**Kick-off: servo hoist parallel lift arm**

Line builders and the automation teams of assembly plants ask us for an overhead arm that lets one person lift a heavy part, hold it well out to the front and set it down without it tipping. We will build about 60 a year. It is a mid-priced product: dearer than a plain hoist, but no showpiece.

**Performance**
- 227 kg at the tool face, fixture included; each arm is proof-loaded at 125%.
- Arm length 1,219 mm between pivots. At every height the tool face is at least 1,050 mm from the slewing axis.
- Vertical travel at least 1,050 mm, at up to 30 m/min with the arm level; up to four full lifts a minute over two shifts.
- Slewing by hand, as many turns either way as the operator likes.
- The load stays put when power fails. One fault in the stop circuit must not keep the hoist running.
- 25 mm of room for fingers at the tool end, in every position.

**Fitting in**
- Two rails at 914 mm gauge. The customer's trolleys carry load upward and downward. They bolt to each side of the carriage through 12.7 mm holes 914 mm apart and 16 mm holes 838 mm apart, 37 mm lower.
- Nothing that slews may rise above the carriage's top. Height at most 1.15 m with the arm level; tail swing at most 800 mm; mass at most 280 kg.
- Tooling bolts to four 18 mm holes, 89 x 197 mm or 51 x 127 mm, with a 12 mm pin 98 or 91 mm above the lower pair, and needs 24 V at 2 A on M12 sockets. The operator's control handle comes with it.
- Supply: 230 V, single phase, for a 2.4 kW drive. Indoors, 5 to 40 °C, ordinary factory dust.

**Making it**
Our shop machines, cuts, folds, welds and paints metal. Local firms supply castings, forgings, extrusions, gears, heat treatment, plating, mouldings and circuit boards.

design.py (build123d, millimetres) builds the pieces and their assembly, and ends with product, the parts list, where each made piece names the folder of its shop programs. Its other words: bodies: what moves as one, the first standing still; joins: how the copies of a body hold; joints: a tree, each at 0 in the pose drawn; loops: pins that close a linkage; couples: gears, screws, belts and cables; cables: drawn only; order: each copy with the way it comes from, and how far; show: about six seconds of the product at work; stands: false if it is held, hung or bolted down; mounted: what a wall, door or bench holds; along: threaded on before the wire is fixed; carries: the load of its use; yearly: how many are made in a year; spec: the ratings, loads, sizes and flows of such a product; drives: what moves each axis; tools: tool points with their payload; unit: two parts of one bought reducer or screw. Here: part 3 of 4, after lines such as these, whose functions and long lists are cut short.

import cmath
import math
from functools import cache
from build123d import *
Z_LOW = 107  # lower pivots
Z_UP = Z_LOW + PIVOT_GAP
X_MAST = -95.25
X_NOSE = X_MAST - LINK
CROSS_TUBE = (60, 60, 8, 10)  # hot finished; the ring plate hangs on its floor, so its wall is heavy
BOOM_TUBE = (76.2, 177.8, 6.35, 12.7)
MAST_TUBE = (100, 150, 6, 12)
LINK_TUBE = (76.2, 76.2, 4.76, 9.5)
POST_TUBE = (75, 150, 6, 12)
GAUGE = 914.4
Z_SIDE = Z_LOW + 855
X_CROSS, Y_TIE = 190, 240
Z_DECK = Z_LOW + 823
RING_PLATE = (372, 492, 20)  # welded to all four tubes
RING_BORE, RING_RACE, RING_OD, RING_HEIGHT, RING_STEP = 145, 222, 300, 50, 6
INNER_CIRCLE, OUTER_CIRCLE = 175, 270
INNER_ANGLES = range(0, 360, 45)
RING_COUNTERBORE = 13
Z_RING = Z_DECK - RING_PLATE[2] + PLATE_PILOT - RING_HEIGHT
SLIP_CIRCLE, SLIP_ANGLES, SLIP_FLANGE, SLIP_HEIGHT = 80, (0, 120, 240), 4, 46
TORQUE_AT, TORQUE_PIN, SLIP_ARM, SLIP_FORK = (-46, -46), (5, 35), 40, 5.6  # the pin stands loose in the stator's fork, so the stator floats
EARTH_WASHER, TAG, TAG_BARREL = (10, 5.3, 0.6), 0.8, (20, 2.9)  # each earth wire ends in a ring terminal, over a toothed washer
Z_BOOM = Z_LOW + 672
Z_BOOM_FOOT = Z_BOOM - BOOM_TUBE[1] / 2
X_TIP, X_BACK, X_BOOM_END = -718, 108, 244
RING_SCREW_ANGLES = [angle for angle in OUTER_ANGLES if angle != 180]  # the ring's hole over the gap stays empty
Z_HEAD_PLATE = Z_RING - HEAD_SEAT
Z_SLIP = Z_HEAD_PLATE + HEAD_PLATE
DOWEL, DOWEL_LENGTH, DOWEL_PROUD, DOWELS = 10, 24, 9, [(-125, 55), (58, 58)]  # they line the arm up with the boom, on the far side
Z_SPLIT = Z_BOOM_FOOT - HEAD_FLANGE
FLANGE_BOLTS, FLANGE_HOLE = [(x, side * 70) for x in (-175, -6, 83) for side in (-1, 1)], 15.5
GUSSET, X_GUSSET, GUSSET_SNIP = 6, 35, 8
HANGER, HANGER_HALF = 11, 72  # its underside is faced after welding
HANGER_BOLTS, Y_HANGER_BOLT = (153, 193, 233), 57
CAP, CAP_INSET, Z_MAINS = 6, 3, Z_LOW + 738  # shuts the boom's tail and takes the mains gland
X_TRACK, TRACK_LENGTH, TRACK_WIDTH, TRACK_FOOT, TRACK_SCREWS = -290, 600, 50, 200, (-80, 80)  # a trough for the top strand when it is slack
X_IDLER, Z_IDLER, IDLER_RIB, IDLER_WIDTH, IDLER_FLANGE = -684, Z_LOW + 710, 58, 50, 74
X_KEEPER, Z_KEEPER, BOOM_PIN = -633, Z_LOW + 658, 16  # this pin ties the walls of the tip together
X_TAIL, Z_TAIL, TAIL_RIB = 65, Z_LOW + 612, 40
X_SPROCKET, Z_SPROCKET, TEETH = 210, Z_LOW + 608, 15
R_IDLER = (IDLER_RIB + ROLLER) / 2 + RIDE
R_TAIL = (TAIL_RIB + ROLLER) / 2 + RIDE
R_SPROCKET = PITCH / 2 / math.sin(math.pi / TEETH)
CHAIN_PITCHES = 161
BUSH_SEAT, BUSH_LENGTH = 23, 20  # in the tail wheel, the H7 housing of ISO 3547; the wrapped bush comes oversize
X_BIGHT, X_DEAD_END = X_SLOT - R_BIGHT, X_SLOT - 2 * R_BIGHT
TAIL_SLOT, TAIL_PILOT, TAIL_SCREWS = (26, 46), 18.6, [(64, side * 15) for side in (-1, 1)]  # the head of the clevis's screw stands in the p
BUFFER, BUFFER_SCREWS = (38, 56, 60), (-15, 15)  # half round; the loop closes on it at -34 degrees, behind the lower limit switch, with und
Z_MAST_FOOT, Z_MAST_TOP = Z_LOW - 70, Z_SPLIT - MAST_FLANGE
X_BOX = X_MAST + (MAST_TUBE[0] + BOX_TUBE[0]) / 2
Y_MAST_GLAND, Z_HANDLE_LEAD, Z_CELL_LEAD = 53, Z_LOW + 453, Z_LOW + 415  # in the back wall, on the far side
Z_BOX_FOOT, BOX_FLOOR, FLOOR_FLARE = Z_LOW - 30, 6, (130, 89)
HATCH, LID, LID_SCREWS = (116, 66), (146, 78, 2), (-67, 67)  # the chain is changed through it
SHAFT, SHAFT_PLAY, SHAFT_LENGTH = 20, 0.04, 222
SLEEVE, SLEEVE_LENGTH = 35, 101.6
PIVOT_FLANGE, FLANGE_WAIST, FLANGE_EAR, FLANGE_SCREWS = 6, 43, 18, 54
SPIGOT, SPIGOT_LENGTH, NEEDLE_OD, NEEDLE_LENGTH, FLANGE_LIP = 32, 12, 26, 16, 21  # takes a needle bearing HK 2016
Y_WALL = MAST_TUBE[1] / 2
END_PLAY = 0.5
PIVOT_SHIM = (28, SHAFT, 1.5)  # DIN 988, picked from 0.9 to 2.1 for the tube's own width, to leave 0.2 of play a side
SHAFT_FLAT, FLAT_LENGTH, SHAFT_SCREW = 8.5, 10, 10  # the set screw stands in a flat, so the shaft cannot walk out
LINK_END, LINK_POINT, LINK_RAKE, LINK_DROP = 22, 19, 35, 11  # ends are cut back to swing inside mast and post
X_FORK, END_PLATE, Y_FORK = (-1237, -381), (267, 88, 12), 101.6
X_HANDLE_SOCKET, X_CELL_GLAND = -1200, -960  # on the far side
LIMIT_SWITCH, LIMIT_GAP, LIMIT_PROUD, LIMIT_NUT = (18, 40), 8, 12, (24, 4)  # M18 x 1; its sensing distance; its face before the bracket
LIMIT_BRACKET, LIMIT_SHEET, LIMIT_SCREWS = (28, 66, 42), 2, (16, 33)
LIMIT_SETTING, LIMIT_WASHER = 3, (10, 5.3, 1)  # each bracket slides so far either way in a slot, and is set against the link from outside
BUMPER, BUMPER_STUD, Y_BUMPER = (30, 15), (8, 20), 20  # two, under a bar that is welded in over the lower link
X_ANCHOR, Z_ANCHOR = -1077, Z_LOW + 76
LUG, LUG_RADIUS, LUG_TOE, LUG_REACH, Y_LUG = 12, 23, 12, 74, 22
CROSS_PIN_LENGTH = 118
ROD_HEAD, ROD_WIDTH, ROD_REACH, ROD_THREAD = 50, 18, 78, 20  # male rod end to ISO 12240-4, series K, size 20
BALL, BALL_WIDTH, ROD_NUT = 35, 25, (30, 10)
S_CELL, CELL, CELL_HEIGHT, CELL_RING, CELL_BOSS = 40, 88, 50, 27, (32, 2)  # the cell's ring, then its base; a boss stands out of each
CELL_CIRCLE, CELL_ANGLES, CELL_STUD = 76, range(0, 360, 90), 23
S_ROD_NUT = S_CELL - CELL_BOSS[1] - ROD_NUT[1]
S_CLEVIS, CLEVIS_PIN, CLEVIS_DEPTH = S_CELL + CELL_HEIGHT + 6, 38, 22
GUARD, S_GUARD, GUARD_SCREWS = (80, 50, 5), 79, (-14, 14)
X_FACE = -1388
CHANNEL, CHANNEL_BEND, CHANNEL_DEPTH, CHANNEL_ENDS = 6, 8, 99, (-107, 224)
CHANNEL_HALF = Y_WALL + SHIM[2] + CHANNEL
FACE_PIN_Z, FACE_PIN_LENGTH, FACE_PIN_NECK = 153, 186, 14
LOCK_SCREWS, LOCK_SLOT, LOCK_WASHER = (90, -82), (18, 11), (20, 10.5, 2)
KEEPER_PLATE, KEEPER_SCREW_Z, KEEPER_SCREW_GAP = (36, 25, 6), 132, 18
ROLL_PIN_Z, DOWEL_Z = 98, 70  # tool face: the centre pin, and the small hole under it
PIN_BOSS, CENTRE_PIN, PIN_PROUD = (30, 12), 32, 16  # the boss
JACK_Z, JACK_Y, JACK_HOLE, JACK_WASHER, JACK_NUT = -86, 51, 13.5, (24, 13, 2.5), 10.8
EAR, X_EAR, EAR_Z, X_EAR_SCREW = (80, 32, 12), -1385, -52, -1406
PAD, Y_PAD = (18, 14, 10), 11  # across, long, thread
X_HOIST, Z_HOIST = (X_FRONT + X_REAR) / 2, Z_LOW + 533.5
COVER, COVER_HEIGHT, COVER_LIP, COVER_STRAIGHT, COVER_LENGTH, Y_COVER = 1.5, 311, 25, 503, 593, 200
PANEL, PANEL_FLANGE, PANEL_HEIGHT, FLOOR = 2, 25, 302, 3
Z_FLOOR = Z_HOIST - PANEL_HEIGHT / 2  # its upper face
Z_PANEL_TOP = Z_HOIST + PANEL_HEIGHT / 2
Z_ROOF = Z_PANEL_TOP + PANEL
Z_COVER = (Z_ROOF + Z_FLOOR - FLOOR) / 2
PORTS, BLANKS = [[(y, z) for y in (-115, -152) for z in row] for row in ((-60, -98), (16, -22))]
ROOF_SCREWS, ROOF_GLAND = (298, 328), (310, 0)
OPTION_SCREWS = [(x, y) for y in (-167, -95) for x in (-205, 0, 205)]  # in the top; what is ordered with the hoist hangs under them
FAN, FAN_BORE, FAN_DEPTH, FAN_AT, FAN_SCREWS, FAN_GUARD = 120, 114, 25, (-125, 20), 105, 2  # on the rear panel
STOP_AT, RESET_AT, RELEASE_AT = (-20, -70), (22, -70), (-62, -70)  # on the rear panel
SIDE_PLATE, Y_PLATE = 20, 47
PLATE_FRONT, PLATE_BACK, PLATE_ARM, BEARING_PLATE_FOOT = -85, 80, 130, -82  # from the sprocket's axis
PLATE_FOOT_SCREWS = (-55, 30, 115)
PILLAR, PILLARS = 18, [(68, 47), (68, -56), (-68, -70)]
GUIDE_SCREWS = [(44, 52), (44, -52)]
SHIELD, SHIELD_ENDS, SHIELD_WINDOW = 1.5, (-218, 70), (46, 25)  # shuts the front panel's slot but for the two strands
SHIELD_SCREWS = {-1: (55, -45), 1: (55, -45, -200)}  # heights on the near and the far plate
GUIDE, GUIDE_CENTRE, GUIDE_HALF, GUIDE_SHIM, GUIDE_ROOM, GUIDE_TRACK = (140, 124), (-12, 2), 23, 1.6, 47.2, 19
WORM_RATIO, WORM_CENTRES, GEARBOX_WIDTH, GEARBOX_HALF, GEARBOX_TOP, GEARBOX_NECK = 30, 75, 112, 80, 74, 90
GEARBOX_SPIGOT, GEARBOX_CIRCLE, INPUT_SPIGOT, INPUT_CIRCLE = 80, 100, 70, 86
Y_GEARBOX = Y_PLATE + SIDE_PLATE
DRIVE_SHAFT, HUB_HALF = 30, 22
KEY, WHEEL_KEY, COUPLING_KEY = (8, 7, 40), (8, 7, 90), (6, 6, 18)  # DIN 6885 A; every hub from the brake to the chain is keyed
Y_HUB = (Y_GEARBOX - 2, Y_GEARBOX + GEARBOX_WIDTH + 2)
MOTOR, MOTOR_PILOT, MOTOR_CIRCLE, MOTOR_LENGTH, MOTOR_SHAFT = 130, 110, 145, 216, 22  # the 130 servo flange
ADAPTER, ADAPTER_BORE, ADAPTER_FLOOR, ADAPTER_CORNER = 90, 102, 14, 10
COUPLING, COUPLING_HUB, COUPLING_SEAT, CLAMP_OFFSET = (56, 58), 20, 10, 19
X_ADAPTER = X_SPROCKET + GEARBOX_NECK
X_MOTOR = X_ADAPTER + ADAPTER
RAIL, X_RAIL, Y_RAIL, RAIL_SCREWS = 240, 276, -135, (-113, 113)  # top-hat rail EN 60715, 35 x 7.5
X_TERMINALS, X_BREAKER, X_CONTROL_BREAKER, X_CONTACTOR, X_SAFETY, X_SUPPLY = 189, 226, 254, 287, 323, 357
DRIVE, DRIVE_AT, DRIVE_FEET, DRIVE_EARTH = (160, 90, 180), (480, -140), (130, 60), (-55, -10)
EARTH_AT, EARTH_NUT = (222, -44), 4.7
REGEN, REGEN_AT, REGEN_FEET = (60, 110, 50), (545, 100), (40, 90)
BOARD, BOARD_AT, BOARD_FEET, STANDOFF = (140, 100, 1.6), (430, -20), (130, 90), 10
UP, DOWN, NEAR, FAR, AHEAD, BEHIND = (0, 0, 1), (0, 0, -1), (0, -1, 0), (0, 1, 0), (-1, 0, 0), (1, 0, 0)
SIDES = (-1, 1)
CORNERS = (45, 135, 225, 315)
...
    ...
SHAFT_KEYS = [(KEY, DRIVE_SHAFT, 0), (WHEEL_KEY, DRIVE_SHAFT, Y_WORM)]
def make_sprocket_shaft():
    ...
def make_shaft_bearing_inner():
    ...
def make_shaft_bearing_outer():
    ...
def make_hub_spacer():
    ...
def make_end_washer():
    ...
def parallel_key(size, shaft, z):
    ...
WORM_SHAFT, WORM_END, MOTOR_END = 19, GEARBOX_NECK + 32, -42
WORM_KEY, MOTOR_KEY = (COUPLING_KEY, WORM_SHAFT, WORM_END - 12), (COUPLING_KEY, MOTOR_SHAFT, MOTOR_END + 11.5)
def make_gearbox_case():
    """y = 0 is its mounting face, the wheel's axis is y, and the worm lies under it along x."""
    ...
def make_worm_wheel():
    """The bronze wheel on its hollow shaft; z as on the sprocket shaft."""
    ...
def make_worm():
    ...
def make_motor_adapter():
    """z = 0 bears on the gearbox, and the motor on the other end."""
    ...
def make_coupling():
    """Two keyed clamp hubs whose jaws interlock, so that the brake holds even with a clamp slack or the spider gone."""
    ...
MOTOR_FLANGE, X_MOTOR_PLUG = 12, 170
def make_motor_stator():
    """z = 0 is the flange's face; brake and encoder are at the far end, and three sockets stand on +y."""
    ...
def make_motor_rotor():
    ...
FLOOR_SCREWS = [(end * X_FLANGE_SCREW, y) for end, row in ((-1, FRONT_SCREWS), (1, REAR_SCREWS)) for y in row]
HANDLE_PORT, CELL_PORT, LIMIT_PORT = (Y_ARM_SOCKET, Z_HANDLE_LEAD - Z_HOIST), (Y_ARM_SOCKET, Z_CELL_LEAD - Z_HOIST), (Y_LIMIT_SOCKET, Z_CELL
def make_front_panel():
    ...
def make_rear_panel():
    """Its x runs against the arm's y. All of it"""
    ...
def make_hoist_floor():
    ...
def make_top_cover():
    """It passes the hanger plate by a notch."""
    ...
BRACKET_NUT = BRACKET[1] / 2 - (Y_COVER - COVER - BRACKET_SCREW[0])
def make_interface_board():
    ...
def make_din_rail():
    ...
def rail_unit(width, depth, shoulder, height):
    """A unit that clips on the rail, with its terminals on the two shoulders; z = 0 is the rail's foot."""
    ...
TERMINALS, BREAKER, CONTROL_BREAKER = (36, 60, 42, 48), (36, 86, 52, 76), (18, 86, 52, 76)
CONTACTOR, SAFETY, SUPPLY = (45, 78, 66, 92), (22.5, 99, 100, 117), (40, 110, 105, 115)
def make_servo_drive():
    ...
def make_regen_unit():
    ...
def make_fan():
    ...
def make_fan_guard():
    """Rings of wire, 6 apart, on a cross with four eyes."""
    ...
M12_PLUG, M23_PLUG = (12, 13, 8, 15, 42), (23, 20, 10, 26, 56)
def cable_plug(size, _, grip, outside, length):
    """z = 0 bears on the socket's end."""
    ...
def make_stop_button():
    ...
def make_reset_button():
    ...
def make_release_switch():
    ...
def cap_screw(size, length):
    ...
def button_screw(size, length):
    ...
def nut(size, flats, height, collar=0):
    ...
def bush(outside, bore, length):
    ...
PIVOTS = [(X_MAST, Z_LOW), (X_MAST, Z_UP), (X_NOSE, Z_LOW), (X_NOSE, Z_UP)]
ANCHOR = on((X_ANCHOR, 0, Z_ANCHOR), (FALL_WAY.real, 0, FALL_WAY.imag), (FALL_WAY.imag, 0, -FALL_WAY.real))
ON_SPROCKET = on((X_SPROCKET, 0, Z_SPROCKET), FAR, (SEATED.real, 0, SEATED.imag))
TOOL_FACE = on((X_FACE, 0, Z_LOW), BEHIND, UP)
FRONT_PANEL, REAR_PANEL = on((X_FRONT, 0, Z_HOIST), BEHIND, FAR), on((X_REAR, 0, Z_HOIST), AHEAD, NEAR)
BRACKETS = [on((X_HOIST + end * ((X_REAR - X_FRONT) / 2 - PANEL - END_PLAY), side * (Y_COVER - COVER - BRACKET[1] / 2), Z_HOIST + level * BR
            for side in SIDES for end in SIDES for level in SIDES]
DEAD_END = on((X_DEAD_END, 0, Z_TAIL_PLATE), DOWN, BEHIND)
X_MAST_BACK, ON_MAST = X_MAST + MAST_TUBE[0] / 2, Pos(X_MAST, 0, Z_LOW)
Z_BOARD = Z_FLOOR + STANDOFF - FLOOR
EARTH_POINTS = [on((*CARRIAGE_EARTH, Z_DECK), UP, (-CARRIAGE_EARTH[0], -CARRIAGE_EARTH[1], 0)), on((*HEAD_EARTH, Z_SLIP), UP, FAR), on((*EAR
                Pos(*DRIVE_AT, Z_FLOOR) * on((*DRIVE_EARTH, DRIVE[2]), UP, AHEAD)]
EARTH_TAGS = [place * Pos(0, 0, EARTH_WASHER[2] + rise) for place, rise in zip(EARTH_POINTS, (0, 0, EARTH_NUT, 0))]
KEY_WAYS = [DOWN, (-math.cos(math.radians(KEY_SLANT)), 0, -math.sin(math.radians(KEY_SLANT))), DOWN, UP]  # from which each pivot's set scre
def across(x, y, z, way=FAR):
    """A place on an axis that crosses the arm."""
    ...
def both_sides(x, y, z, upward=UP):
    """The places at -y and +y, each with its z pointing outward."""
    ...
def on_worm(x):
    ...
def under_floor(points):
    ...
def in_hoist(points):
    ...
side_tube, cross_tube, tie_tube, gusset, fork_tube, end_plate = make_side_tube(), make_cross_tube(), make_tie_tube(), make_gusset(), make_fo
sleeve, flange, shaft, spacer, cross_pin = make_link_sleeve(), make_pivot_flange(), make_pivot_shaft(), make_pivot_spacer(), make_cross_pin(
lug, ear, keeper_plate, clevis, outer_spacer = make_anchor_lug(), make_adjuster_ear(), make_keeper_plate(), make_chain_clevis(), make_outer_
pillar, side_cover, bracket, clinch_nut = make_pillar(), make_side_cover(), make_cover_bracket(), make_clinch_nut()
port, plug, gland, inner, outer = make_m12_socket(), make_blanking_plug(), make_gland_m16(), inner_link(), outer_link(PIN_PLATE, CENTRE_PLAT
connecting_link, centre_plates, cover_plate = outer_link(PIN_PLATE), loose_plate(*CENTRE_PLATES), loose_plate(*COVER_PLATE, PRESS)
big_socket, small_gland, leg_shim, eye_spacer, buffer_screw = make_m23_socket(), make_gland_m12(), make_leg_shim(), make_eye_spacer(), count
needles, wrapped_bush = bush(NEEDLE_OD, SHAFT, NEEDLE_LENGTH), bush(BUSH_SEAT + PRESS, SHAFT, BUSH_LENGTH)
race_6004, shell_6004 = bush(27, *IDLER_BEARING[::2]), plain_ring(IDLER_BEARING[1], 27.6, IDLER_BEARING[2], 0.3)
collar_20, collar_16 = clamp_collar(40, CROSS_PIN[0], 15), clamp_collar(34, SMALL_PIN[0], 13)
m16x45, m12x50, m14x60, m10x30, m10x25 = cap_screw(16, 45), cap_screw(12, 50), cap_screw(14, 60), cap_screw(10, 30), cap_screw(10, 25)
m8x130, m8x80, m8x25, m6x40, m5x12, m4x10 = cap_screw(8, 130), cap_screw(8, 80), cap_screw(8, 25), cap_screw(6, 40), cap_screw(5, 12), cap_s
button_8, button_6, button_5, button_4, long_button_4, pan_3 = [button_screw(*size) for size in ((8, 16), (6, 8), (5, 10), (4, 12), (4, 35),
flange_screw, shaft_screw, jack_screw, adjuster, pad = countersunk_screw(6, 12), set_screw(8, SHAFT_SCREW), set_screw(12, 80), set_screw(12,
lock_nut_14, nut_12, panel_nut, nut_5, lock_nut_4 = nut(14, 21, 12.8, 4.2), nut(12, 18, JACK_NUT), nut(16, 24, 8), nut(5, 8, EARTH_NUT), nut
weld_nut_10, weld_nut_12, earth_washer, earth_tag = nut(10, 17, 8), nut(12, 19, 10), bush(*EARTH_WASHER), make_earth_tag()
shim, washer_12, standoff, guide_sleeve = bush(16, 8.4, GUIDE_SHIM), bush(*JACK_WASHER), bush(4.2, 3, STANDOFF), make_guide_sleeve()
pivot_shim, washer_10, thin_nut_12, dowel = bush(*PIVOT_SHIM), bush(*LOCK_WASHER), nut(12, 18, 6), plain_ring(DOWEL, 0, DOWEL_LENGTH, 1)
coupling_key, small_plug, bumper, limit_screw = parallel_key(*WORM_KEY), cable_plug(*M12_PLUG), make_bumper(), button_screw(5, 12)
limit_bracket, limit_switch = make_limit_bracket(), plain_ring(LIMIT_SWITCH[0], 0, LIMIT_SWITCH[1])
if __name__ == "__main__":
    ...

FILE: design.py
    limit_nut, limit_washer = nut(LIMIT_SWITCH[0], *LIMIT_NUT), bush(*LIMIT_WASHER)
    limits, chain_ends = [ON_MAST * place for place in LIMIT_PLACES], [link_place(*PINS[:2]), link_place(*PINS[-2:])]
    flanges = [place for x, z in PIVOTS for place in both_sides(x, Y_WALL, z)]
    sleeves = [on((x, -SLEEVE_LENGTH / 2, z), FAR, way) for (x, z), way in zip(PIVOTS, KEY_WAYS)]
    idler_bearings = both_sides(X_IDLER, IDLER_GAP / 2, Z_IDLER)
    keepers = [on((X_NOSE, side * CHANNEL_HALF, Z_LOW + KEEPER_PLATE_Z), (0, side, 0), (-side, 0, 0)) for side in SIDES]
    gearbox_plate, bearing_plate = across(X_SPROCKET, Y_GEARBOX, Z_SPROCKET, NEAR), across(X_SPROCKET, -Y_PLATE, Z_SPROCKET, NEAR)
    guide = across(X_SPROCKET, Y_PLATE - GUIDE_SHIM, Z_SPROCKET, NEAR)
    guard = ANCHOR * on((CELL / 2 + 1, 0, S_GUARD), BEHIND, UP)
    panel_holes = [FRONT_PANEL * Pos(*point) for point in PORTS + BLANKS]
    cell_port, handle_port, limit_port = [FRONT_PANEL * Pos(*point) for point in (CELL_PORT, HANDLE_PORT, LIMIT_PORT)]
    shield = on((X_SPROCKET + PLATE_FRONT - SHIELD, 0, Z_SPROCKET), BEHIND, FAR)
    stop_hole, reset_hole, release_hole, fan = [REAR_PANEL * Pos(-y, z) for y, z in (STOP_AT, RESET_AT, RELEASE_AT, FAN_AT)]
    flip, y_boom, y_lugs = Rot(180, 0, 0), BOOM_TUBE[0] / 2, Y_LUG + LUG
    pin_ends = [(X_IDLER, y_boom, Z_IDLER, DOWN), (X_ANCHOR, y_lugs, Z_ANCHOR, DOWN), (X_TAIL, y_boom, Z_TAIL, UP)]

    assembly = Compound(children=[
        *[Pos(0, side * GAUGE / 2, Z_SIDE) * Rot(0, 0, 90 + side * 90) * side_tube for side in SIDES],  # Side tube

        *[Pos(end * X_CROSS, 0, Z_DECK + CROSS_TUBE[1] / 2) * Rot(0, 0, 90) * cross_tube for end in SIDES],  # Cross tube
        *[Pos(0, side * Y_TIE, Z_DECK + CROSS_TUBE[1] / 2) * tie_tube for side in SIDES],  # Tie tube
        Pos(0, 0, Z_DECK - RING_PLATE[2]) * make_ring_plate(),  # Ring plate-1
        Pos(*TORQUE_AT, Z_DECK - TORQUE_PIN[1]) * plain_ring(TORQUE_PIN[0], 0, TORQUE_PIN[1], 0.5),  # Torque pin-1
        *[place * earth_washer for place in EARTH_POINTS],  # Earth washer
        *[place * earth_tag for place in EARTH_TAGS],  # Earth lug
        *[EARTH_TAGS[k] * Pos(0, 0, TAG) * m5x12 for k in (0, 1, 3)],  # Earth screw
        Pos(0, 0, Z_RING) * make_inner_ring(),  # Inner ring-1
        Pos(0, 0, Z_RING) * make_outer_ring(),  # Outer ring-1
        *[Pos(x, y, Z_DECK) * m16x45 for x, y in circle_of(INNER_CIRCLE, INNER_ANGLES)],  # Carriage screw
        *[Pos(x, y, Z_RING + RING_HEIGHT - RING_STEP - RING_COUNTERBORE) * m12x50 for x, y in circle_of(OUTER_CIRCLE, RING_SCREW_ANGLES)],  # Ring screw
        Pos(0, 0, Z_SLIP) * make_slip_rotor(),  # Slip ring rotor-1
        on((0, 0, Z_SLIP), UP, (*TORQUE_AT, 0)) * make_slip_stator(),  # Slip ring stator-1
        *[Pos(x, y, Z_SLIP + SLIP_FLANGE) * m4x10 for x, y in circle_of(SLIP_CIRCLE, SLIP_ANGLES)],  # Slip ring screw
        Pos(0, 0, Z_BOOM) * make_boom(),  # Boom-1
        Pos(0, 0, Z_HEAD_PLATE) * make_head_plate(),  # Head plate-1
        Pos(0, 0, Z_SPLIT) * make_head_flange(),  # Head flange-1
        *[on((end * X_GUSSET, side * y_boom, Z_BOOM_FOOT), (side, 0, 0), (0, side, 0)) * gusset for end in SIDES for side in SIDES],  # Gusset
        Pos(0, 0, Z_ROOF) * make_hanger_plate(),  # Hanger plate-1
        on((X_BOOM_END, 0, Z_MAINS), BEHIND, FAR) * make_boom_cap(),  # Boom cap-1
        on((TRACK.real, 0, TRACK.imag), (-TOP_STRAND.imag, 0, TOP_STRAND.real), (TOP_STRAND.real, 0, TOP_STRAND.imag)) * make_chain_track(),  # Chain track-1
        *[on((X_TRACK + x, 0, Z_BOOM_FOOT), DOWN) * button_screw(5, 20) for x in TRACK_SCREWS],  # Track screw
        across(X_IDLER, -IDLER_WIDTH / 2, Z_IDLER) * make_idler(),  # Idler-1
        *[place * shell_6004 for place in idler_bearings],  # Idler bearing outer
        *[place * race_6004 for place in idler_bearings],  # Idler bearing inner
        across(X_IDLER, -IDLER_GAP / 2, Z_IDLER) * make_inner_spacer(),  # Inner spacer-1
        *[place * outer_spacer for place in both_sides(X_IDLER, IDLER_WIDTH / 2, Z_IDLER)],  # Outer spacer
        *[across(x, -CROSS_PIN_LENGTH / 2, z) * cross_pin for x, z in ((X_IDLER, Z_IDLER), (X_ANCHOR, Z_ANCHOR), (X_TAIL, Z_TAIL))],  # Cross pin
        *[place * collar_20 for x, y, z, slit in pin_ends for place in both_sides(x, y, z, slit)],  # Pin collar
        across(X_KEEPER, -SMALL_PIN[2] / 2, Z_KEEPER) * make_boom_pin(),  # Boom pin-1
        *[place * collar_16 for place in both_sides(X_KEEPER, y_boom, Z_KEEPER, BEHIND)],  # Boom collar
        across(X_TAIL, -TAIL_WIDTH / 2, Z_TAIL) * make_tail_wheel(),  # Tail wheel-1
        *[place * wrapped_bush for place in both_sides(X_TAIL, TAIL_WIDTH / 2 - 0.5 - BUSH_LENGTH, Z_TAIL)],  # Tail bush
        ON_MAST * make_mast(),  # Mast-1
        ON_MAST * BUMPER_PLACE * make_bumper_bar(),  # Bumper bar-1
        *[ON_MAST * BUMPER_PLACE * Pos(0, side * Y_BUMPER) * bumper for side in SIDES],  # Bumper
        *[limit * Pos(0, LIMIT_REACH - LIMIT_BRACKET[1] / 2) * limit_bracket for limit in limits],  # Limit bracket
        *[limit * Pos(0, 0, -LIMIT_PROUD) * limit_switch for limit in limits],  # Limit switch
        *[limit * face * limit_nut for limit in limits for face in (flip, Pos(0, 0, LIMIT_SHEET))],  # Limit nut
        *[ON_MAST * place * flip * clinch_nut for place in limit_screws(MAST_TUBE[2] + LIMIT_SHEET)],  # Limit clinch nut
        *[ON_MAST * place * limit_washer for place in limit_screws()],  # Limit washer
        *[ON_MAST * place * limit_screw for place in limit_screws(-LIMIT_WASHER[2])],  # Limit screw
        Pos(0, 0, Z_MAST_TOP) * make_mast_flange(),  # Mast flange-1
        *[Pos(x, y, Z_SPLIT + DOWEL_PROUD - DOWEL_LENGTH) * dowel for x, y in DOWELS],  # Mast dowel
        Pos(X_BOX, 0, Z_BOX_FOOT) * make_chain_box(),  # Chain box-1
        Pos(X_BOX, 0, Z_BOX_FOOT - BOX_FLOOR) * make_box_floor(),  # Box floor-1
        Pos(X_BOX, 0, Z_BOX_FOOT - BOX_FLOOR - LID[2]) * make_box_lid(),  # Box lid-1
        *[on((X_BOX + x, 0, Z_BOX_FOOT - BOX_FLOOR - LID[2]), DOWN) * button_6 for x in LID_SCREWS],  # Lid screw
        *[on((x, y, Z_MAST_TOP), DOWN) * m14x60 for x, y in FLANGE_BOLTS],  # Mast bolt
        *[Pos(x, y, Z_BOOM_FOOT) * lock_nut_14 for x, y in FLANGE_BOLTS],  # Mast nut
        *[place * flange for place in flanges],  # Pivot flange
        *[place * Pos(0, 0, -SPIGOT_LENGTH) * needles for place in flanges],  # Needle bearing
        *[place * Pos(end * FLANGE_SCREWS / 2, 0, PIVOT_FLANGE) * flange_screw for place in flanges for end in SIDES],  # Flange screw
        *[place * pivot_shim for x, z in PIVOTS for place in both_sides(x, SLEEVE_LENGTH / 2, z)],  # Pivot shim
        *[place * spacer for x, z in PIVOTS for place in both_sides(x, SLEEVE_LENGTH / 2 + PIVOT_SHIM[2], z)],  # Pivot spacer
        *[place * Pos(0, 0, (SLEEVE_LENGTH - SHAFT_LENGTH) / 2) * shaft for place in sleeves],  # Pivot shaft
        *[place * sleeve for place in sleeves],  # Link sleeve
        *[place * on((SHAFT_FLAT + SHAFT_SCREW, 0, SLEEVE_LENGTH / 2), BEHIND) * shaft_screw for place in sleeves],  # Shaft screw
        Pos(X_NOSE, 0, Z_LOW) * make_lower_link(),  # Lower link-1
        *[across(X_ANCHOR, y, Z_ANCHOR, NEAR) * lug for y in (-Y_LUG, y_lugs)],  # Anchor lug
        across(X_HANDLE_SOCKET, LINK_TUBE[0] / 2, Z_LOW - LINK_DROP) * big_socket,  # Handle socket-1
        *[place * small_gland for place in (across(X_CELL_GLAND, LINK_TUBE[0] / 2, Z_LOW - LINK_DROP), *[on((X_MAST_BACK, Y_MAST_GLAND, z), BEHIND) for z, _ in MAST_GLANDS[1:]])],  # Small gland
        Pos(X_NOSE, 0, Z_UP) * make_front_stub(),  # Front stub-1
        Pos(X_MAST, 0, Z_UP) * Rot(0, 0, 180) * make_rear_stub(),  # Rear stub-1
        *[on((x, 0, Z_UP), way, FAR) * end_plate for x, way in zip(X_FORK, (BEHIND, AHEAD))],  # End plate
        *[Pos(sum(X_FORK) / 2, side * Y_FORK, Z_UP) * fork_tube for side in SIDES],  # Fork tube
        ANCHOR * make_rod_end(),  # Rod end-1
        across(X_ANCHOR, 0, Z_ANCHOR) * make_rod_end_ball(),  # Rod end ball-1
        *[place * eye_spacer for place in both_sides(X_ANCHOR, BALL_WIDTH / 2, Z_ANCHOR)],  # Eye spacer
        ANCHOR * Pos(0, 0, S_ROD_NUT) * nut(ROD_THREAD, *ROD_NUT),  # Rod end nut-1
        ANCHOR * Pos(0, 0, S_CELL) * make_load_cell(),  # Load cell-1
        ANCHOR * Pos(0, 0, S_CELL + CELL_RING) * make_cell_base(),  # Cell base-1
        *[ANCHOR * Pos(x, y, S_CELL) * flip * m6x40 for x, y in circle_of(CELL_CIRCLE, CELL_ANGLES)],  # Cell screw
        guard * make_cell_guard(),  # Cell guard-1
        *[guard * Pos(0, y, GUARD[2]) * button_5 for y in GUARD_SCREWS],  # Guard screw
        ANCHOR * Pos(0, 0, S_CELL + CELL_HEIGHT) * thin_nut_12,  # Clevis nut-1
        *[place * clevis for place in (ANCHOR * Pos(0, 0, S_CLEVIS), DEAD_END)],  # Chain clevis
        *[link_place(PINS[k], PINS[k + 1]) * inner for k in range(1, CHAIN_PITCHES, 2)],  # Chain inner link
        *[link_place(PINS[k], PINS[k + 1]) * outer for k in range(2, CHAIN_PITCHES - 1, 2)],  # Chain outer link
        *[place * connecting_link for place in chain_ends],  # Connecting link
        *[place * centre_plates for place in chain_ends],  # Centre plates
        *[place * cover_plate for place in chain_ends],  # Cover plate
        Pos(0, 0, Z_TAIL_PLATE) * make_tail_plate(),  # Tail plate-1
        Pos(X_DEAD_END, 0, Z_MAST_TOP) * cap_screw(12, 25),  # Clevis screw-1
        Pos(X_BIGHT, 0, Z_TAIL_PLATE) * make_stop_buffer(),  # Stop buffer-1
        *[Pos(X_BIGHT, y, Z_MAST_TOP) * buffer_screw for y in BUFFER_SCREWS],  # Buffer screw
        *[on((x, y, Z_TAIL_PLATE), DOWN) * m8x25 for x, y in TAIL_SCREWS],  # Tail screw
        Pos(X_NOSE, 0, Z_LOW) * make_nose_post(),  # Nose post-1
        *[place * flip * weld_nut_10 for z in LOCK_SCREWS for place in both_sides(X_NOSE, Y_WALL - POST_TUBE[2], Z_LOW + z)],  # Post weld nut
        TOOL_FACE * make_tool_channel(),  # Tool channel-1
        *[across(X_EAR, side * (CHANNEL_HALF + EAR[2] / 2), Z_LOW + EAR_Z) * ear for side in SIDES],  # Adjuster ear
        *[place * adjuster for place in both_sides(X_EAR_SCREW, Y_PAD + PAD[1] - PAD[2] + 100, Z_LOW + EAR_Z)],  # Adjuster screw
        *[place * pad for place in both_sides(X_EAR_SCREW, Y_PAD, Z_LOW + EAR_Z)],  # Thrust pad
        TOOL_FACE * Pos(ROLL_PIN_Z, 0, CHANNEL) * make_pin_boss(),  # Pin boss-1
        TOOL_FACE * Pos(ROLL_PIN_Z, 0, -PIN_PROUD) * plain_ring(12, 0, CENTRE_PIN, 1.2),  # Centre pin-1
        *[TOOL_FACE * Pos(JACK_Z, side * JACK_Y, CHANNEL) * weld_nut_12 for side in SIDES],  # Jack weld nut
        *[on((X_NOSE - POST_TUBE[0] / 2 - 80, side * JACK_Y, Z_LOW + JACK_Z), AHEAD) * jack_screw for side in SIDES],  # Jack screw
        *[on((X_FACE, side * JACK_Y, Z_LOW + JACK_Z), AHEAD) * washer_12 for side in SIDES],  # Jack washer
        *[on((X_FACE - JACK_WASHER[2] - k * JACK_NUT, side * JACK_Y, Z_LOW + JACK_Z), AHEAD) * nut_12 for side, k in ((-1, 0), (1, 0), (1, 1))],  # Jack nut
        across(X_NOSE, 0, Z_LOW + FACE_PIN_Z) * make_face_pin(),  # Face pin-1
        *[place * keeper_plate for place in keepers],  # Keeper plate
        *[place * Pos(end * KEEPER_SCREW_GAP / 2, KEEPER_SCREW_Z - KEEPER_PLATE_Z, KEEPER_PLATE[2]) * m5x12 for place in keepers for end in SIDES],  # Keeper screw
        *[place * leg_shim for z in LOCK_SCREWS for place in both_sides(X_NOSE, Y_WALL, Z_LOW + z, BEHIND)],  # Leg shim
        *[place * washer_10 for z in LOCK_SCREWS for place in both_sides(X_NOSE, CHANNEL_HALF, Z_LOW + z)],  # Lock washer
        *[place * m10x25 for z in LOCK_SCREWS for place in both_sides(X_NOSE, CHANNEL_HALF + LOCK_WASHER[2], Z_LOW + z)],  # Lock screw
        gearbox_plate * make_gearbox_plate(),  # Gearbox plate-1
        bearing_plate * make_bearing_plate(),  # Bearing plate-1
        *[Pos(x, side * Y_HANGER_BOLT, Z_ROOF + HANGER) * m10x30 for x in HANGER_BOLTS for side in SIDES],  # Hanger screw
        *[gearbox_plate * Pos(x, y, SIDE_PLATE + Y_PLATE) * pillar for x, y in PILLARS],  # Pillar
        *[bearing_plate * Pos(x, y, SIDE_PLATE) * m8x130 for x, y in PILLARS],  # Pillar screw
        shield * make_slot_shield(),  # Slot shield-1
        *[shield * Pos(side * Y_HANGER_BOLT, y) * flip * button_5 for side in SIDES for y in SHIELD_SCREWS[side]],  # Shield screw
        guide * make_chain_guide(),  # Chain guide-1
        *[guide * Pos(x, y, -GUIDE_SHIM) * shim for x, y in GUIDE_SCREWS],  # Guide shim
        *[guide * Pos(x, y) * guide_sleeve for x, y in GUIDE_SCREWS],  # Guide sleeve
        *[guide * Pos(x, y, GUIDE_SLEEVE[2]) * m8x80 for x, y in GUIDE_SCREWS],  # Guide screw
        bearing_plate * make_shaft_bearing_outer(),  # Shaft bearing outer-1
        bearing_plate * make_shaft_bearing_inner(),  # Shaft bearing inner-1
        ON_SPROCKET * make_sprocket_shaft(),  # Sprocket shaft-1
        ON_SPROCKET * Pos(0, 0, -HUB_HALF) * make_sprocket(),  # Sprocket-1
        ON_SPROCKET * parallel_key(*SHAFT_KEYS[0]),  # Key-1
        ON_SPROCKET * parallel_key(*SHAFT_KEYS[1]),  # Wheel key-1
        ON_SPROCKET * Pos(0, 0, HUB_HALF) * make_hub_spacer(),  # Hub spacer-1
        ON_SPROCKET * Pos(0, 0, Y_HUB[1]) * make_end_washer(),  # End washer-1
        ON_SPROCKET * Pos(0, 0, Y_HUB[1] + END_WASHER[2]) * m10x25,  # End screw-1
        Pos(X_SPROCKET, Y_GEARBOX, Z_SPROCKET) * make_gearbox_case(),  # Gearbox case-1
        ON_SPROCKET * make_worm_wheel(),  # Worm wheel-1
        on_worm(X_SPROCKET) * make_worm(),  # Worm-1
        *[gearbox_plate * Pos(x, y, SIDE_PLATE - 9) * m8x25 for x, y in circle_of(GEARBOX_CIRCLE, CORNERS)],  # Gearbox screw
        on_worm(X_ADAPTER) * make_motor_adapter(),  # Motor adapter-1
        *[on_worm(X_ADAPTER + ADAPTER_FLOOR) * Pos(*point) * m8x25 for point in circle_of(INPUT_CIRCLE, CORNERS)],  # Adapter screw
        on_worm(X_ADAPTER + COUPLING_SEAT) * make_coupling(),  # Coupling-1
        *[place * coupling_key for place in (on_worm(X_SPROCKET), on_worm(X_MOTOR) * Pos((MOTOR_SHAFT - WORM_SHAFT) / 2, 0, MOTOR_KEY[2] - WORM_KEY[2]))],  # Coupling key
        on_worm(X_MOTOR) * make_motor_stator(),  # Motor stator-1
        on_worm(X_MOTOR) * make_motor_rotor(),  # Motor rotor-1
        *[on_worm(X_MOTOR + MOTOR_FLANGE) * Pos(*point) * m8x25 for point in circle_of(MOTOR_CIRCLE, CORNERS)],  # Motor screw
        Pos(X_HOIST, 0, Z_FLOOR - FLOOR) * make_hoist_floor(),  # Hoist floor-1
        FRONT_PANEL * make_front_panel(),  # Front panel-1
        REAR_PANEL * make_rear_panel(),  # Rear panel-1
        Pos(X_HOIST, 0, Z_PANEL_TOP) * make_top_cover(),  # Top cover-1
        *[on((x, y, Z_HOIST + level * (PANEL_HEIGHT / 2 - PANEL)), (0, 0, -level)) * clinch_nut for level in SIDES for x, y in in_hoist(FLOOR_SCREWS)],  # Panel clinch nut
        *[place * button_5 for place in under_floor(in_hoist(FLOOR_SCREWS))],  # Floor screw
        *[Pos(x, y, Z_ROOF) * button_5 for x, y in in_hoist(FLOOR_SCREWS)],  # Top screw
        *[on((x, y, Z_PANEL_TOP), DOWN) * clinch_nut for x, y in in_hoist(OPTION_SCREWS)],  # Option clinch nut
        *[Pos(x, y, Z_ROOF) * button_5 for x, y in in_hoist(OPTION_SCREWS)],  # Option screw
        *[place * button_8 for place in under_floor([(X_SPROCKET + x, Y_HANGER_BOLT) for x in PLATE_FOOT_SCREWS])],  # Foot screw
        *[Pos(x, Y_HANGER_BOLT, Z_ROOF) * button_8 for x in ROOF_SCREWS],  # Roof screw
        *[on((X_HOIST, side * Y_COVER, Z_COVER), (0, -side, 0), (-side, 0, 0)) * side_cover for side in SIDES],  # Side cover
        *[place * bracket for place in BRACKETS],  # Cover bracket
        *[place * Pos(0, BRACKET_NUT, COVER) * clinch_nut for place in BRACKETS],  # Cover clinch nut
        *[place * Pos(0, BRACKET_NUT, -PANEL - END_PLAY) * flip * button_5 for place in BRACKETS],  # Cover screw
        *[place * flip * port for place in panel_holes[:len(PORTS)]],  # Tool port
        *[place * flip * plug for place in panel_holes[len(PORTS):]],  # Blanking plug
        handle_port * flip * big_socket,  # Arm socket-1
        cell_port * flip * port,  # Cell socket-1
        limit_port * flip * port,  # Limit socket-1
        handle_port * Pos(0, 0, PANEL) * nut(20, 30, 10),  # Socket nut-1
        handle_port * flip * Pos(0, 0, M23_PLUG[1]) * cable_plug(*M23_PLUG),  # Arm plug-1
        cell_port * flip * Pos(0, 0, M12_PLUG[1]) * small_plug,  # Cell plug-1
        limit_port * flip * Pos(0, 0, M12_PLUG[1]) * small_plug,  # Limit plug-1
        stop_hole * flip * make_stop_button(),  # Stop button-1
        reset_hole * flip * make_reset_button(),  # Reset button-1
        release_hole * flip * make_release_switch(),  # Release switch-1
        *[place * Pos(0, 0, PANEL) * panel_nut for place in [*panel_holes, cell_port, limit_port, stop_hole, reset_hole, release_hole]],  # Panel nut
        *[place * gland for place in (Pos(*ROOF_GLAND, Z_ROOF), on((X_BOOM_END + CAP, 0, Z_MAINS), BEHIND), on((X_MAST_BACK, Y_MAST_GLAND, Z_HANDLE_LEAD), BEHIND))],  # Large gland
        on((*ROOF_GLAND, Z_PANEL_TOP), DOWN) * panel_nut,  # Gland nut-1
        fan * Pos(0, 0, PANEL) * make_fan(),  # Fan-1
        fan * flip * make_fan_guard(),  # Fan guard-1
        *[fan * Pos(*point, -FAN_GUARD) * flip * long_button_4 for point in corners_of((FAN_SCREWS, FAN_SCREWS))],  # Fan screw
        *[fan * Pos(*point, PANEL + FAN_DEPTH) * lock_nut_4 for point in corners_of((FAN_SCREWS, FAN_SCREWS))],  # Fan nut
        Pos(X_RAIL, Y_RAIL, Z_FLOOR) * make_din_rail(),  # DIN rail-1
        *[place * button_4 for place in under_floor([(X_RAIL + x, Y_RAIL) for x in RAIL_SCREWS])],  # Rail screw
        *[Pos(X_RAIL + x, Y_RAIL, Z_FLOOR + 1) * lock_nut_4 for x in RAIL_SCREWS],  # Rail nut

        Pos(X_TERMINALS, Y_RAIL, Z_FLOOR) * rail_unit(*TERMINALS),  # Terminals-1
        Pos(X_BREAKER, Y_RAIL, Z_FLOOR) * rail_unit(*BREAKER),  # Breaker-1
        Pos(X_CONTROL_BREAKER, Y_RAIL, Z_FLOOR) * rail_unit(*CONTROL_BREAKER),  # Control breaker-1
        Pos(X_CONTACTOR, Y_RAIL, Z_FLOOR) * rail_unit(*CONTACTOR),  # Contactor-1
        Pos(X_SAFETY, Y_RAIL, Z_FLOOR) * rail_unit(*SAFETY),  # Safety relay-1
        Pos(X_SUPPLY, Y_RAIL, Z_FLOOR) * rail_unit(*SUPPLY),  # Power supply-1
        Pos(*DRIVE_AT, Z_FLOOR) * make_servo_drive(),  # Servo drive-1
        Pos(*REGEN_AT, Z_FLOOR) * make_regen_unit(),  # Regeneration unit-1
        *[place * button_5 for place in under_floor(corners_of(DRIVE_FEET, DRIVE_AT) + corners_of(REGEN_FEET, REGEN_AT))],  # Unit screw
        under_floor([EARTH_AT])[0] * button_screw(5, 16),  # Earth stud-1
        *[EARTH_TAGS[2] * Pos(0, 0, z) * nut_5 for z in (-EARTH_NUT, TAG)],  # Earth nut
        Pos(*BOARD_AT, Z_BOARD) * make_interface_board(),  # Interface board-1
        *[Pos(x, y, Z_FLOOR - FLOOR) * standoff for x, y in corners_of(BOARD_FEET, BOARD_AT)],  # Standoff
        *[Pos(x, y, Z_BOARD + BOARD[2]) * pan_3 for x, y in corners_of(BOARD_FEET, BOARD_AT)],  # Board screw
    ])


# ================================================================ product
RED, BLACK, BRIGHT, ALLOY = "#9c0f06 paint", "blackened steel", "zinc steel", "aluminium"
STEEL, SHEET_ALLOY = "structural steel S355", "aluminium 5052-H32"
CHAIN = "roller chain ANSI 50-2, 908 kg working load"
SLEWING_RING = "four-point ball slewing ring 145 x 300 x 50, sealed"
SLIP_RING = "slip ring, 3 ways, 250 V 20 A, with mains inlet"
ROD_END = "rod end bearing ISO 12240-4 K 20, male M20x1.5, PTFE lined"
LOAD_CELL = "pancake load cell 10 kN, 350 ohm bridge, M20x1.5 hub, on a tension base with M12 stud, lead on a plug"
GEARBOX_TORQUE = 320
GEARBOX = f"servo worm gearbox, {WORM_CENTRES} centres, 30:1, keyed 19 input and 30 hollow shaft, {GEARBOX_TORQUE} N m"
SERVO_MOTOR = "servo motor 130, 230 V 2400 W, 7.7 N m at 3000 rpm, 23 N m peak, keyed shaft, with 24 V brake of 15 N m and multi-turn encoder"


def made(name, count, material, finish, **more):
    return name, count, {"folder": name.lower().replace(" ", "_"), "material": material, "finish": finish, **more}


def bought(name, count, what, finish=None, **more):
    return name, count, {"bought": what, **({"finish": finish} if finish else {}), **more}


def thread(d, pitch, start, way, length, male=False):
    return {"male": male, "d": d, "pitch": pitch, "from": list(start), "to": [a + length * b for a, b in zip(start, way)]}


def panel_thread(d, reach):
    return [thread(d, 1.5, (0, 0, 0), DOWN, reach, True)]


def plug_thread(size, height, grip, *_, male=True):
    return [thread(size, 1, (0, 0, height if male else 0), DOWN, grip, male)]


def feet(size):
    return [thread(5, 0.8, (x, y, 0), UP, 10) for x, y in corners_of(size)]


PARTS = [
    *[made(name, count, STEEL, RED) for name, count in (
        ("Side tube", 2), ("Cross tube", 2), ("Tie tube", 2), ("Ring plate", 1), ("Boom", 1), ("Head plate", 1), ("Head flange", 1), ("Gusset", 4), ("Hanger plate", 1),
        ("Mast", 1), ("Mast flange", 1), ("Chain box", 1), ("Box floor", 1), ("Link sleeve", 4), ("Lower link", 1), ("Anchor lug", 2), ("Front stub", 1), ("Rear stub", 1),
        ("End plate", 2), ("Fork tube", 2), ("Nose post", 1), ("Tool channel", 1), ("Pin boss", 1),
        ("Boom cap", 1))],
    made("Box lid", 1, "steel DC01", RED),
    made("Adjuster ear", 2, STEEL, RED, threads=[thread(12, 1.75, (X_EAR_SCREW - X_EAR, 0, -EAR[2] / 2), UP, EAR[2])]),
    made("Chain track", 1, "HDPE", "white plastic"),
    made("Idler", 1, "alloy steel 42CrMo4", BLACK),
    made("Inner spacer", 1, "free-cutting steel 11SMnPb30", BRIGHT),
    made("Outer spacer", 2, "phosphor bronze", "bronze"),
    made("Cross pin", 3, "alloy steel 42CrMo4", BRIGHT),
    made("Boom pin", 1, "steel C45", BLACK),
    made("Tail wheel", 1, "alloy steel 42CrMo4", BLACK),
    made("Pivot flange", 8, "steel C45", BLACK),
    made("Pivot spacer", 8, "phosphor bronze", "bronze"),
    made("Pivot shaft", 4, "hardened shaft steel", "steel"),
    made("Eye spacer", 2, "free-cutting steel 11SMnPb30", BRIGHT),
    made("Cell guard", 1, STEEL, BRIGHT),
    made("Chain clevis", 2, "alloy steel 42CrMo4", BLACK, threads=[thread(12, 1.75, (0, 0, 0), UP, 20)]),
    made("Tail plate", 1, STEEL, BRIGHT),
    made("Leg shim", 4, "stainless steel 304", "stainless steel"),
    made("Face pin", 1, "alloy steel 42CrMo4", BRIGHT),
    made("Keeper plate", 2, STEEL, BLACK),
    *[made(name, 1, "aluminium 6061-T6", ALLOY) for name in ("Gearbox plate", "Bearing plate", "Motor adapter")],
    made("Pillar", 3, "aluminium 6061-T6", ALLOY),
    made("Slot shield", 1, "steel DC01", "black paint"),
    made("Chain guide", 1, "acetal (POM)", "black plastic"),
    made("Guide sleeve", 2, "free-cutting steel 11SMnPb30", BRIGHT),
    made("Sprocket shaft", 1, "alloy steel 42CrMo4", "steel"),
    made("Sprocket", 1, "steel C45", BLACK),
    made("Hub spacer", 1, "free-cutting steel 11SMnPb30", BRIGHT),
    made("End washer", 1, "steel C45", BRIGHT),
    *[made(name, 1, SHEET_ALLOY, ALLOY) for name in ("Hoist floor", "Front panel", "Rear panel", "Top cover")],
    made("Side cover", 2, SHEET_ALLOY, RED),
    made("Cover bracket", 8, SHEET_ALLOY, RED),
    made("Interface board", 1, "FR4", "green plastic"),
    made("Limit bracket", 2, "steel DC01", BLACK),
    made("Bumper bar", 1, STEEL, RED),
    bought("Inner ring", 1, SLEWING_RING, "steel", material="steel", grams=6800,
           threads=[thread(16, 2, (x, y, RING_HEIGHT), DOWN, RING_HEIGHT - RING_STEP) for x, y in circle_of(INNER_CIRCLE, INNER_ANGLES)]),
    bought("Outer ring", 1, SLEWING_RING, "steel", material="steel", grams=10200),
    bought("Slip ring rotor", 1, SLIP_RING, "black plastic", grams=110),
    bought("Slip ring stator", 1, SLIP_RING, "black plastic", grams=220),
    bought("Chain inner link", CHAIN_PITCHES // 2, CHAIN, BLACK, material="steel"),
    bought("Chain outer link", CHAIN_PITCHES // 2 - 1, CHAIN, BLACK, material="steel"),
    *[bought(name, 2, f"{what} of a riveted connecting link ANSI 50-2", BLACK, material="steel")
      for name, what in (("Connecting link", "pin plate"), ("Centre plates", "pair of centre plates"), ("Cover plate", "press-fit cover plate"))],
    bought("Stop buffer", 1, "half-round polyurethane buffer {} x {} x {}, 90 Shore A, on a steel back with two M6 threads".format(*BUFFER), "yellow plastic", material="rubber",
           threads=[thread(6, 1, (0, y, 0), DOWN, 12) for y in BUFFER_SCREWS]),
    bought("Bumper", 2, "polyurethane stud bumper 30 x 15, M8 x 20, 95 Shore A", "black rubber", material="rubber", grams=30,
           threads=[thread(BUMPER_STUD[0], 1.25, (0, 0, 0), UP, BUMPER_STUD[1], True)]),
    bought("Rod end", 1, ROD_END, BLACK, material="steel", grams=290, threads=[thread(ROD_THREAD, 1.5, (0, 0, ROD_REACH), DOWN, ROD_REACH - S_ROD_NUT + 1, True)]),
    bought("Rod end ball", 1, ROD_END, "steel", material="steel", grams=95),
    bought("Load cell", 1, LOAD_CELL, "stainless steel", grams=800, threads=[thread(ROD_THREAD, 1.5, (0, 0, -CELL_BOSS[1]), UP, CELL_RING)]),
    bought("Cell base", 1, LOAD_CELL, "stainless steel", grams=950,
           threads=[thread(12, 1.75, (0, 0, CELL_HEIGHT - CELL_RING), UP, CELL_STUD, True), *[thread(6, 1, (x, y, 0), UP, 16) for x, y in circle_of(CELL_CIRCLE, CELL_ANGLES)],
                    *[thread(5, 0.8, (CELL / 2 + 1, y, S_GUARD - S_CELL - CELL_RING), AHEAD, 8) for y in GUARD_SCREWS]]),
    bought("Gearbox case", 1, GEARBOX, "dark grey paint", material="aluminium", grams=5400,
           threads=[*[thread(8, 1.25, (x, 0, z), FAR, 17) for x, z in circle_of(GEARBOX_CIRCLE, CORNERS)],
                    *[thread(8, 1.25, (GEARBOX_NECK, GEARBOX_WIDTH / 2 + y, z - WORM_CENTRES), AHEAD, 15) for y, z in circle_of(INPUT_CIRCLE, CORNERS)]]),
    bought("Worm wheel", 1, GEARBOX, "bronze", grams=3100),
    bought("Worm", 1, GEARBOX, "steel", grams=1000),
    bought("Motor stator", 1, SERVO_MOTOR, "black paint", grams=7800),
    bought("Motor rotor", 1, SERVO_MOTOR, "steel", grams=3200),
    bought("Coupling", 1, "backlash-free jaw coupling 56 x 58, 60 N m, keyed clamp hubs 19 and 22", ALLOY, grams=300),
    bought("Servo drive", 1, "servo drive 230 V single phase, 2400 W, 12 A, 30 A peak, with hoist controller on 24 V and two-channel safe torque off", "grey plastic", grams=2600,
           threads=[*feet(DRIVE_FEET), thread(5, 0.8, (*DRIVE_EARTH, DRIVE[2]), DOWN, 14)]),
    bought("Regeneration unit", 1, "regeneration board with shunt resistor 40 ohm 300 W and thermal cut-out", ALLOY, grams=550, threads=feet(REGEN_FEET)),
    bought("Power supply", 1, "DIN rail power supply 230 V to 24 V 5 A", "grey plastic", grams=550),
    bought("Contactor", 1, "DIN rail contactor, 2 poles and a mirror contact, 25 A, coil 24 V", "grey plastic", grams=380),
    bought("Safety relay", 1, "DIN rail safety relay, 24 V, two channels with cross-fault detection, monitored reset, 4 NO contacts of 6 A", "yellow plastic", grams=190),
    bought("Breaker", 1, "DIN rail circuit breaker, 2 poles, 16 A", "white plastic", grams=220),
    bought("Control breaker", 1, "DIN rail circuit breaker, 2 poles in 18 mm, C 4 A", "white plastic", grams=120),
    bought("Terminals", 1, "DIN rail terminal blocks L, N and three PE, 4 mm2", "grey plastic", grams=110),
    bought("DIN rail", 1, f"top-hat rail EN 60715 35 x 7.5 x {RAIL}", BRIGHT, material="steel"),
    bought("Fan", 1, "fan 120 x 25, 24 V 7 W", "black plastic", grams=160),
    bought("Fan guard", 1, "wire finger guard 120", BRIGHT, material="steel", grams=45),
    bought("Stop button", 1, "emergency stop button 16 mm, twist release, 2 NC contacts, 24 V 3 A", "red plastic", grams=25, threads=panel_thread(16, 14)),
    bought("Reset button", 1, "push button 16 mm, 2 NO contacts, 24 V 3 A", "blue plastic", grams=15, threads=panel_thread(16, 14)),
    bought("Release switch", 1, "key switch 16 mm, spring return, 1 NO contact, 24 V 3 A", "black plastic", grams=30, threads=panel_thread(16, 14)),
    bought("Limit switch", 2, "inductive proximity switch M18 x 40, 8 mm flush, PNP, normally closed, 24 V 200 mA, with its lead", "black plastic", grams=35,
           threads=[thread(LIMIT_SWITCH[0], 1, (0, 0, 0), UP, LIMIT_SWITCH[1], True)]),
    bought("Limit nut", 4, "proximity switch's nut M18x1", BLACK, material="steel", threads=[thread(LIMIT_SWITCH[0], 1, (0, 0, 0), UP, LIMIT_NUT[1])]),
    bought("Tool port", 4, "M12 panel socket, 5 pins, 24 V 4 A", "nickel", grams=22, threads=panel_thread(16, 12)),
    bought("Blanking plug", 4, "blanking plug M16x1.5", "black plastic", grams=4, threads=panel_thread(16, 12)),
    bought("Handle socket", 1, "M23 panel socket, 19 pins, 24 V 4 A", "nickel", grams=55, threads=panel_thread(20, 12)),
    bought("Arm socket", 1, "M23 panel socket, 19 pins, 24 V 4 A", "nickel", grams=55, threads=panel_thread(20, 12) + plug_thread(*M23_PLUG)),
    bought("Cell socket", 1, "M12 panel socket, 5 pins, 24 V 4 A", "nickel", grams=22, threads=panel_thread(16, 12) + plug_thread(*M12_PLUG)),
    bought("Limit socket", 1, "M12 panel socket, B-coded, 24 V 4 A", "nickel", grams=22, threads=panel_thread(16, 12) + plug_thread(*M12_PLUG)),
    bought("Arm plug", 1, "M23 cable plug, 19 pins, keyed", "nickel", grams=90, threads=plug_thread(*M23_PLUG, male=False)),
    bought("Cell plug", 1, "M12 cable plug, 5 pins, keyed", "black plastic", grams=15, threads=plug_thread(*M12_PLUG, male=False)),
    bought("Limit plug", 1, "M12 cable plug for two leads, B-coded", "black plastic", grams=15, threads=plug_thread(*M12_PLUG, male=False)),
    bought("Large gland", 3, "GLAND M16", "black plastic"),
    bought("Small gland", 4, "GLAND M12", "black plastic"),
    bought("Post weld nut", 4, "hexagon weld nut DIN 929 M10", RED, material="steel", threads=[thread(10, 1.5, (0, 0, 0), UP, 8)]),
    bought("Jack weld nut", 2, "hexagon weld nut DIN 929 M12", RED, material="steel", threads=[thread(12, 1.75, (0, 0, 0), UP, 10)]),
    bought("Earth washer", 4, "toothed lock washer DIN 6798 A 5.3", BRIGHT, material="steel"),
    bought("Earth lug", 4, "crimp ring terminal M5, 2.5 to 4 mm2", "nickel", material="copper"),
    bought("Needle bearing", 8, "drawn cup needle bearing HK 2016 2RS, 20 x 26 x 16", "steel", grams=18),
    bought("Tail bush", 2, "wrapped PTFE bush ISO 3547, 20 x 23 x 20", "bronze", grams=15),
    *[bought(f"Idler bearing {ring}", 2, "BEARING 6004") for ring in ("outer", "inner")],
    *[bought(f"Shaft bearing {ring}", 1, "ball bearing 6305 2RS, 25 x 62 x 17", "steel", grams=grams) for ring, grams in (("outer", 160), ("inner", 70))],
    bought("Pin collar", 6, "clamp collar 20 x 40 x 15", BLACK, material="steel"),
    bought("Boom collar", 2, "clamp collar 16 x 34 x 13", BLACK, material="steel"),
    *[bought(name, count, "parallel key DIN 6885 A {} x {} x {}".format(*size), "steel", material="steel")
      for name, count, size in (("Key", 1, KEY), ("Wheel key", 1, WHEEL_KEY), ("Coupling key", 2, COUPLING_KEY))],
    bought("Pivot shim", 8, "shim ring DIN 988 20 x 28 x 1.5", "steel", material="steel"),
    bought("Adjuster screw", 2, "socket set screw DIN 913 M12x100", BLACK, material="steel", threads=[thread(12, 1.75, (0, 0, 0), DOWN, 100, True)]),
    bought("Thrust pad", 2, "thrust pad M12, 18 x 14", BLACK, material="steel", threads=[thread(12, 1.75, (0, 0, PAD[1]), DOWN, PAD[2])]),
    *[bought(name, count, what, BLACK) for name, count, what in (
        ("Carriage screw", 8, "ISO4762 M16x45"), ("Ring screw", len(RING_SCREW_ANGLES), "ISO4762 M12x50"), ("Slip ring screw", 3, "ISO4762 M4x10"), ("Mast bolt", 6, "ISO4762 M14x60"),
        ("Flange screw", 16, "ISO10642 M6x12"), ("Shaft screw", 4, "ISO4026 M8x10"), ("Cell screw", 4, "ISO4762 M6x40"), ("Clevis screw", 1, "ISO4762 M12x25"),
        ("Buffer screw", 2, "ISO10642 M6x20"), ("Tail screw", 2, "ISO4762 M8x25"), ("Rod end nut", 1, "ISO4035 M20x1.5"),
        ("Keeper screw", 4, "ISO4762 M5x12"), ("Lock screw", 4, "ISO4762 M10x25"), ("Hanger screw", 6, "ISO4762 M10x30"),
        ("Pillar screw", 3, "ISO4762 M8x130"), ("Guide screw", 2, "ISO4762 M8x80"), ("End screw", 1, "ISO4762 M10x25"), ("Gearbox screw", 4, "ISO4762 M8x25"),
        ("Adapter screw", 4, "ISO4762 M8x25"), ("Motor screw", 4, "ISO4762 M8x25"))],
    *[bought(name, count, what, BRIGHT) for name, count, what in (
        ("Centre pin", 1, "ISO2338 12x32"), ("Mast nut", 6, "ISO7040 M14"), ("Jack screw", 2, "ISO4026 M12x80"), ("Jack nut", 3, "ISO4032 M12"), ("Jack washer", 2, "ISO7089 M12"),
        ("Clevis nut", 1, "ISO4035 M12"), ("Lid screw", 2, "ISO7380 M6x8"), ("Guide shim", 2, "ISO7089 M8"), ("Track screw", 2, "ISO7380 M5x20"), ("Guard screw", 2, "ISO7380 M5x10"),
        ("Panel clinch nut", 10, "CLINCH M5"), ("Cover clinch nut", 8, "CLINCH M5"), ("Floor screw", 5, "ISO7380 M5x10"), ("Top screw", 5, "ISO7380 M5x10"),
        ("Cover screw", 8, "ISO7380 M5x10"), ("Unit screw", 8, "ISO7380 M5x10"), ("Foot screw", 3, "ISO7380 M8x16"), ("Roof screw", 2, "ISO7380 M8x16"),
        ("Panel nut", 13, "ISO4035 M16x1.5"), ("Gland nut", 1, "ISO4035 M16x1.5"), ("Socket nut", 1, "ISO4035 M20x1.5"), ("Shield screw", 5, "ISO7380 M5x10"),
        ("Fan screw", 4, "ISO7380 M4x35"), ("Fan nut", 4, "ISO10511 M4"), ("Rail screw", 2, "ISO7380 M4x12"), ("Rail nut", 2, "ISO10511 M4"),
        ("Mast dowel", 2, "ISO2338 10x24"), ("Torque pin", 1, "ISO2338 5x35"), ("Lock washer", 4, "ISO7089 M10"), ("Option clinch nut", 6, "CLINCH M5"), ("Option screw", 6, "ISO7380 M5x10"),
        ("Limit clinch nut", 4, "CLINCH M5"), ("Limit washer", 4, "ISO7089 M5"), ("Limit screw", 4, "ISO7380 M5x12"),
        ("Earth screw", 3, "ISO4762 M5x12"), ("Earth stud", 1, "ISO7380 M5x16"), ("Earth nut", 2, "ISO4032 M5"), ("Standoff", 4, "STANDOFF M3x10"), ("Board screw", 4, "ISO7045 M3x6"))],
]
COUNT = {name: count for name, count, _ in PARTS}


def every(*names):
    """Copies by name: a piece's name stands for all its copies."""
    return [copy for name in names for copy in ([f"{name}-{k + 1}" for k in range(COUNT[name])] if name in COUNT else [name])]


def some(name, *numbers):
    return [f"{name}-{k}" for k in numbers]


def joined(how, first, *others):
    return [[a, b, how] for a in every(first) for b in every(*others)]


def paired(how, first, second):
    return [[a, b, how] for a, b in zip(every(first), every(second))]


def pivot_parts(k):
    """The flanges, bearings and screws of pivot k, which stay with its post."""
    return some("Pivot flange", 2 * k - 1, 2 * k) + some("Needle bearing", 2 * k - 1, 2 * k) + some("Flange screw", *range(4 * k - 3, 4 * k + 1))


def shaft_parts(k):
    """What turns with the link at pivot k."""
    return [f"Link sleeve-{k}", f"Pivot shaft-{k}", f"Shaft screw-{k}", *some("Pivot shim", 2 * k - 1, 2 * k), *some("Pivot spacer", 2 * k - 1, 2 * k)]


# The chain is jointed link by link, from the anchor to the dead end; the first and the last link are connecting links.
FIRST_LINK, LAST_LINK = [[f"{name}-{k}" for name in ("Connecting link", "Centre plates", "Cover plate")] for k in (1, 2)]
CHAIN_LINKS = [FIRST_LINK, *[[f"Chain {'inner' if k % 2 else 'outer'} link-{(k + 1) // 2}"] for k in range(1, CHAIN_PITCHES - 1)], LAST_LINK]
LINK_NAMES = [f"chain {k + 1}" for k in range(CHAIN_PITCHES)]
CHAIN_BODIES = ["anchor", *LINK_NAMES]
BODIES = {
    "carriage": every("Side tube", "Cross tube", "Tie tube", "Ring plate", "Torque pin", "Earth screw-1", "Earth washer-1", "Earth lug-1", "Inner ring", "Carriage screw"),
    "slip ring": every("Slip ring stator"),
    "lower link": every("Lower link", "Anchor lug", "Handle socket", "Small gland-1", "Cross pin-2", "Pin collar-3", "Pin collar-4", "Rod end ball", "Eye spacer")
                  + shaft_parts(1) + shaft_parts(3),
    "upper link": every("Front stub", "Rear stub", "End plate", "Fork tube") + shaft_parts(2) + shaft_parts(4),
    "nose": every("Nose post", "Tool channel", "Adjuster ear", "Adjuster screw", "Thrust pad", "Centre pin", "Jack screw", "Jack washer", "Jack nut", "Face pin", "Keeper plate", "Keeper screw",
                  "Lock screw", "Lock washer", "Leg shim", "Post weld nut", "Jack weld nut", "Pin boss") + pivot_parts(3) + pivot_parts(4),
    "anchor": every("Rod end", "Rod end nut", "Load cell", "Cell base", "Cell screw", "Cell guard", "Guard screw", "Clevis nut", "Chain clevis-1"),
    "idler": every("Idler", "Idler bearing outer"),
    "tail wheel": every("Tail wheel", "Tail bush"),
    "sprocket": every("Sprocket shaft", "Sprocket", "Key", "Wheel key", "Hub spacer", "End washer", "End screw", "Worm wheel", "Shaft bearing inner"),
    "rotor": every("Motor rotor", "Coupling", "Coupling key", "Worm"),
    **dict(zip(LINK_NAMES, CHAIN_LINKS)),
}
BODIES["mast"] = [copy for copy in every(*COUNT) if not any(copy in body for body in BODIES.values())]


def hinge(name, base, moves, x, z, **more):
    return {"name": name, "type": "hinge", "on": base, "moves": moves, "at": [x, 0, z], "axis": [0, 1, 0], **more}


def chain_out(lift):
    """The chain's length from the anchor pin to the top of the idler."""
    way = heading(anchor_pin(lift), 0, IDLER, R_IDLER)
    return abs(IDLER + 1j * way * R_IDLER - anchor_pin(lift)) + R_IDLER * cmath.phase(way / TOP_STRAND)


def chain_angles(lift):
    """How far the sprocket and both wheels have turned, and how far anchor and links are each turned against the one before."""
    pins = chain_pins(lift)
    points, roller = [anchor_pin(lift), *pins], seated(pins)
    steps = [-cmath.rect(1, math.radians(-lift)), *[b - a for a, b in zip(points, points[1:])]]
    sprocket = -math.degrees(cmath.phase(pins[roller] - SPROCKET)) - roller * 360 / TEETH
    return {"sprocket": sprocket, "idler": sprocket * R_SPROCKET / R_IDLER, "tail wheel": -sprocket * R_SPROCKET / R_TAIL,
            **{name: math.degrees(cmath.phase(before / after)) for name, before, after in zip(CHAIN_BODIES, steps, steps[1:])}}


DRAWN = chain_angles(0)


def arm_pose(lift):
    """Every joint that moves with the links at that angle."""
    return {"lift": lift, **{name: round(angle - DRAWN[name], 3) for name, angle in chain_angles(lift).items()}}


def hoist_step(start, end):
    """The joints that the hoist moves or holds taut on the way; the straight legs of the slack loop in the box hang by themselves."""
    before, after = arm_pose(start), arm_pose(end)
    in_box = [name for name, pin in zip(LINK_NAMES, chain_pins(end)) if pin.real > X_MAST and pin.imag < Z_MAST_TOP]
    return {name: angle for name, angle in after.items() if name not in in_box or angle != before[name]}
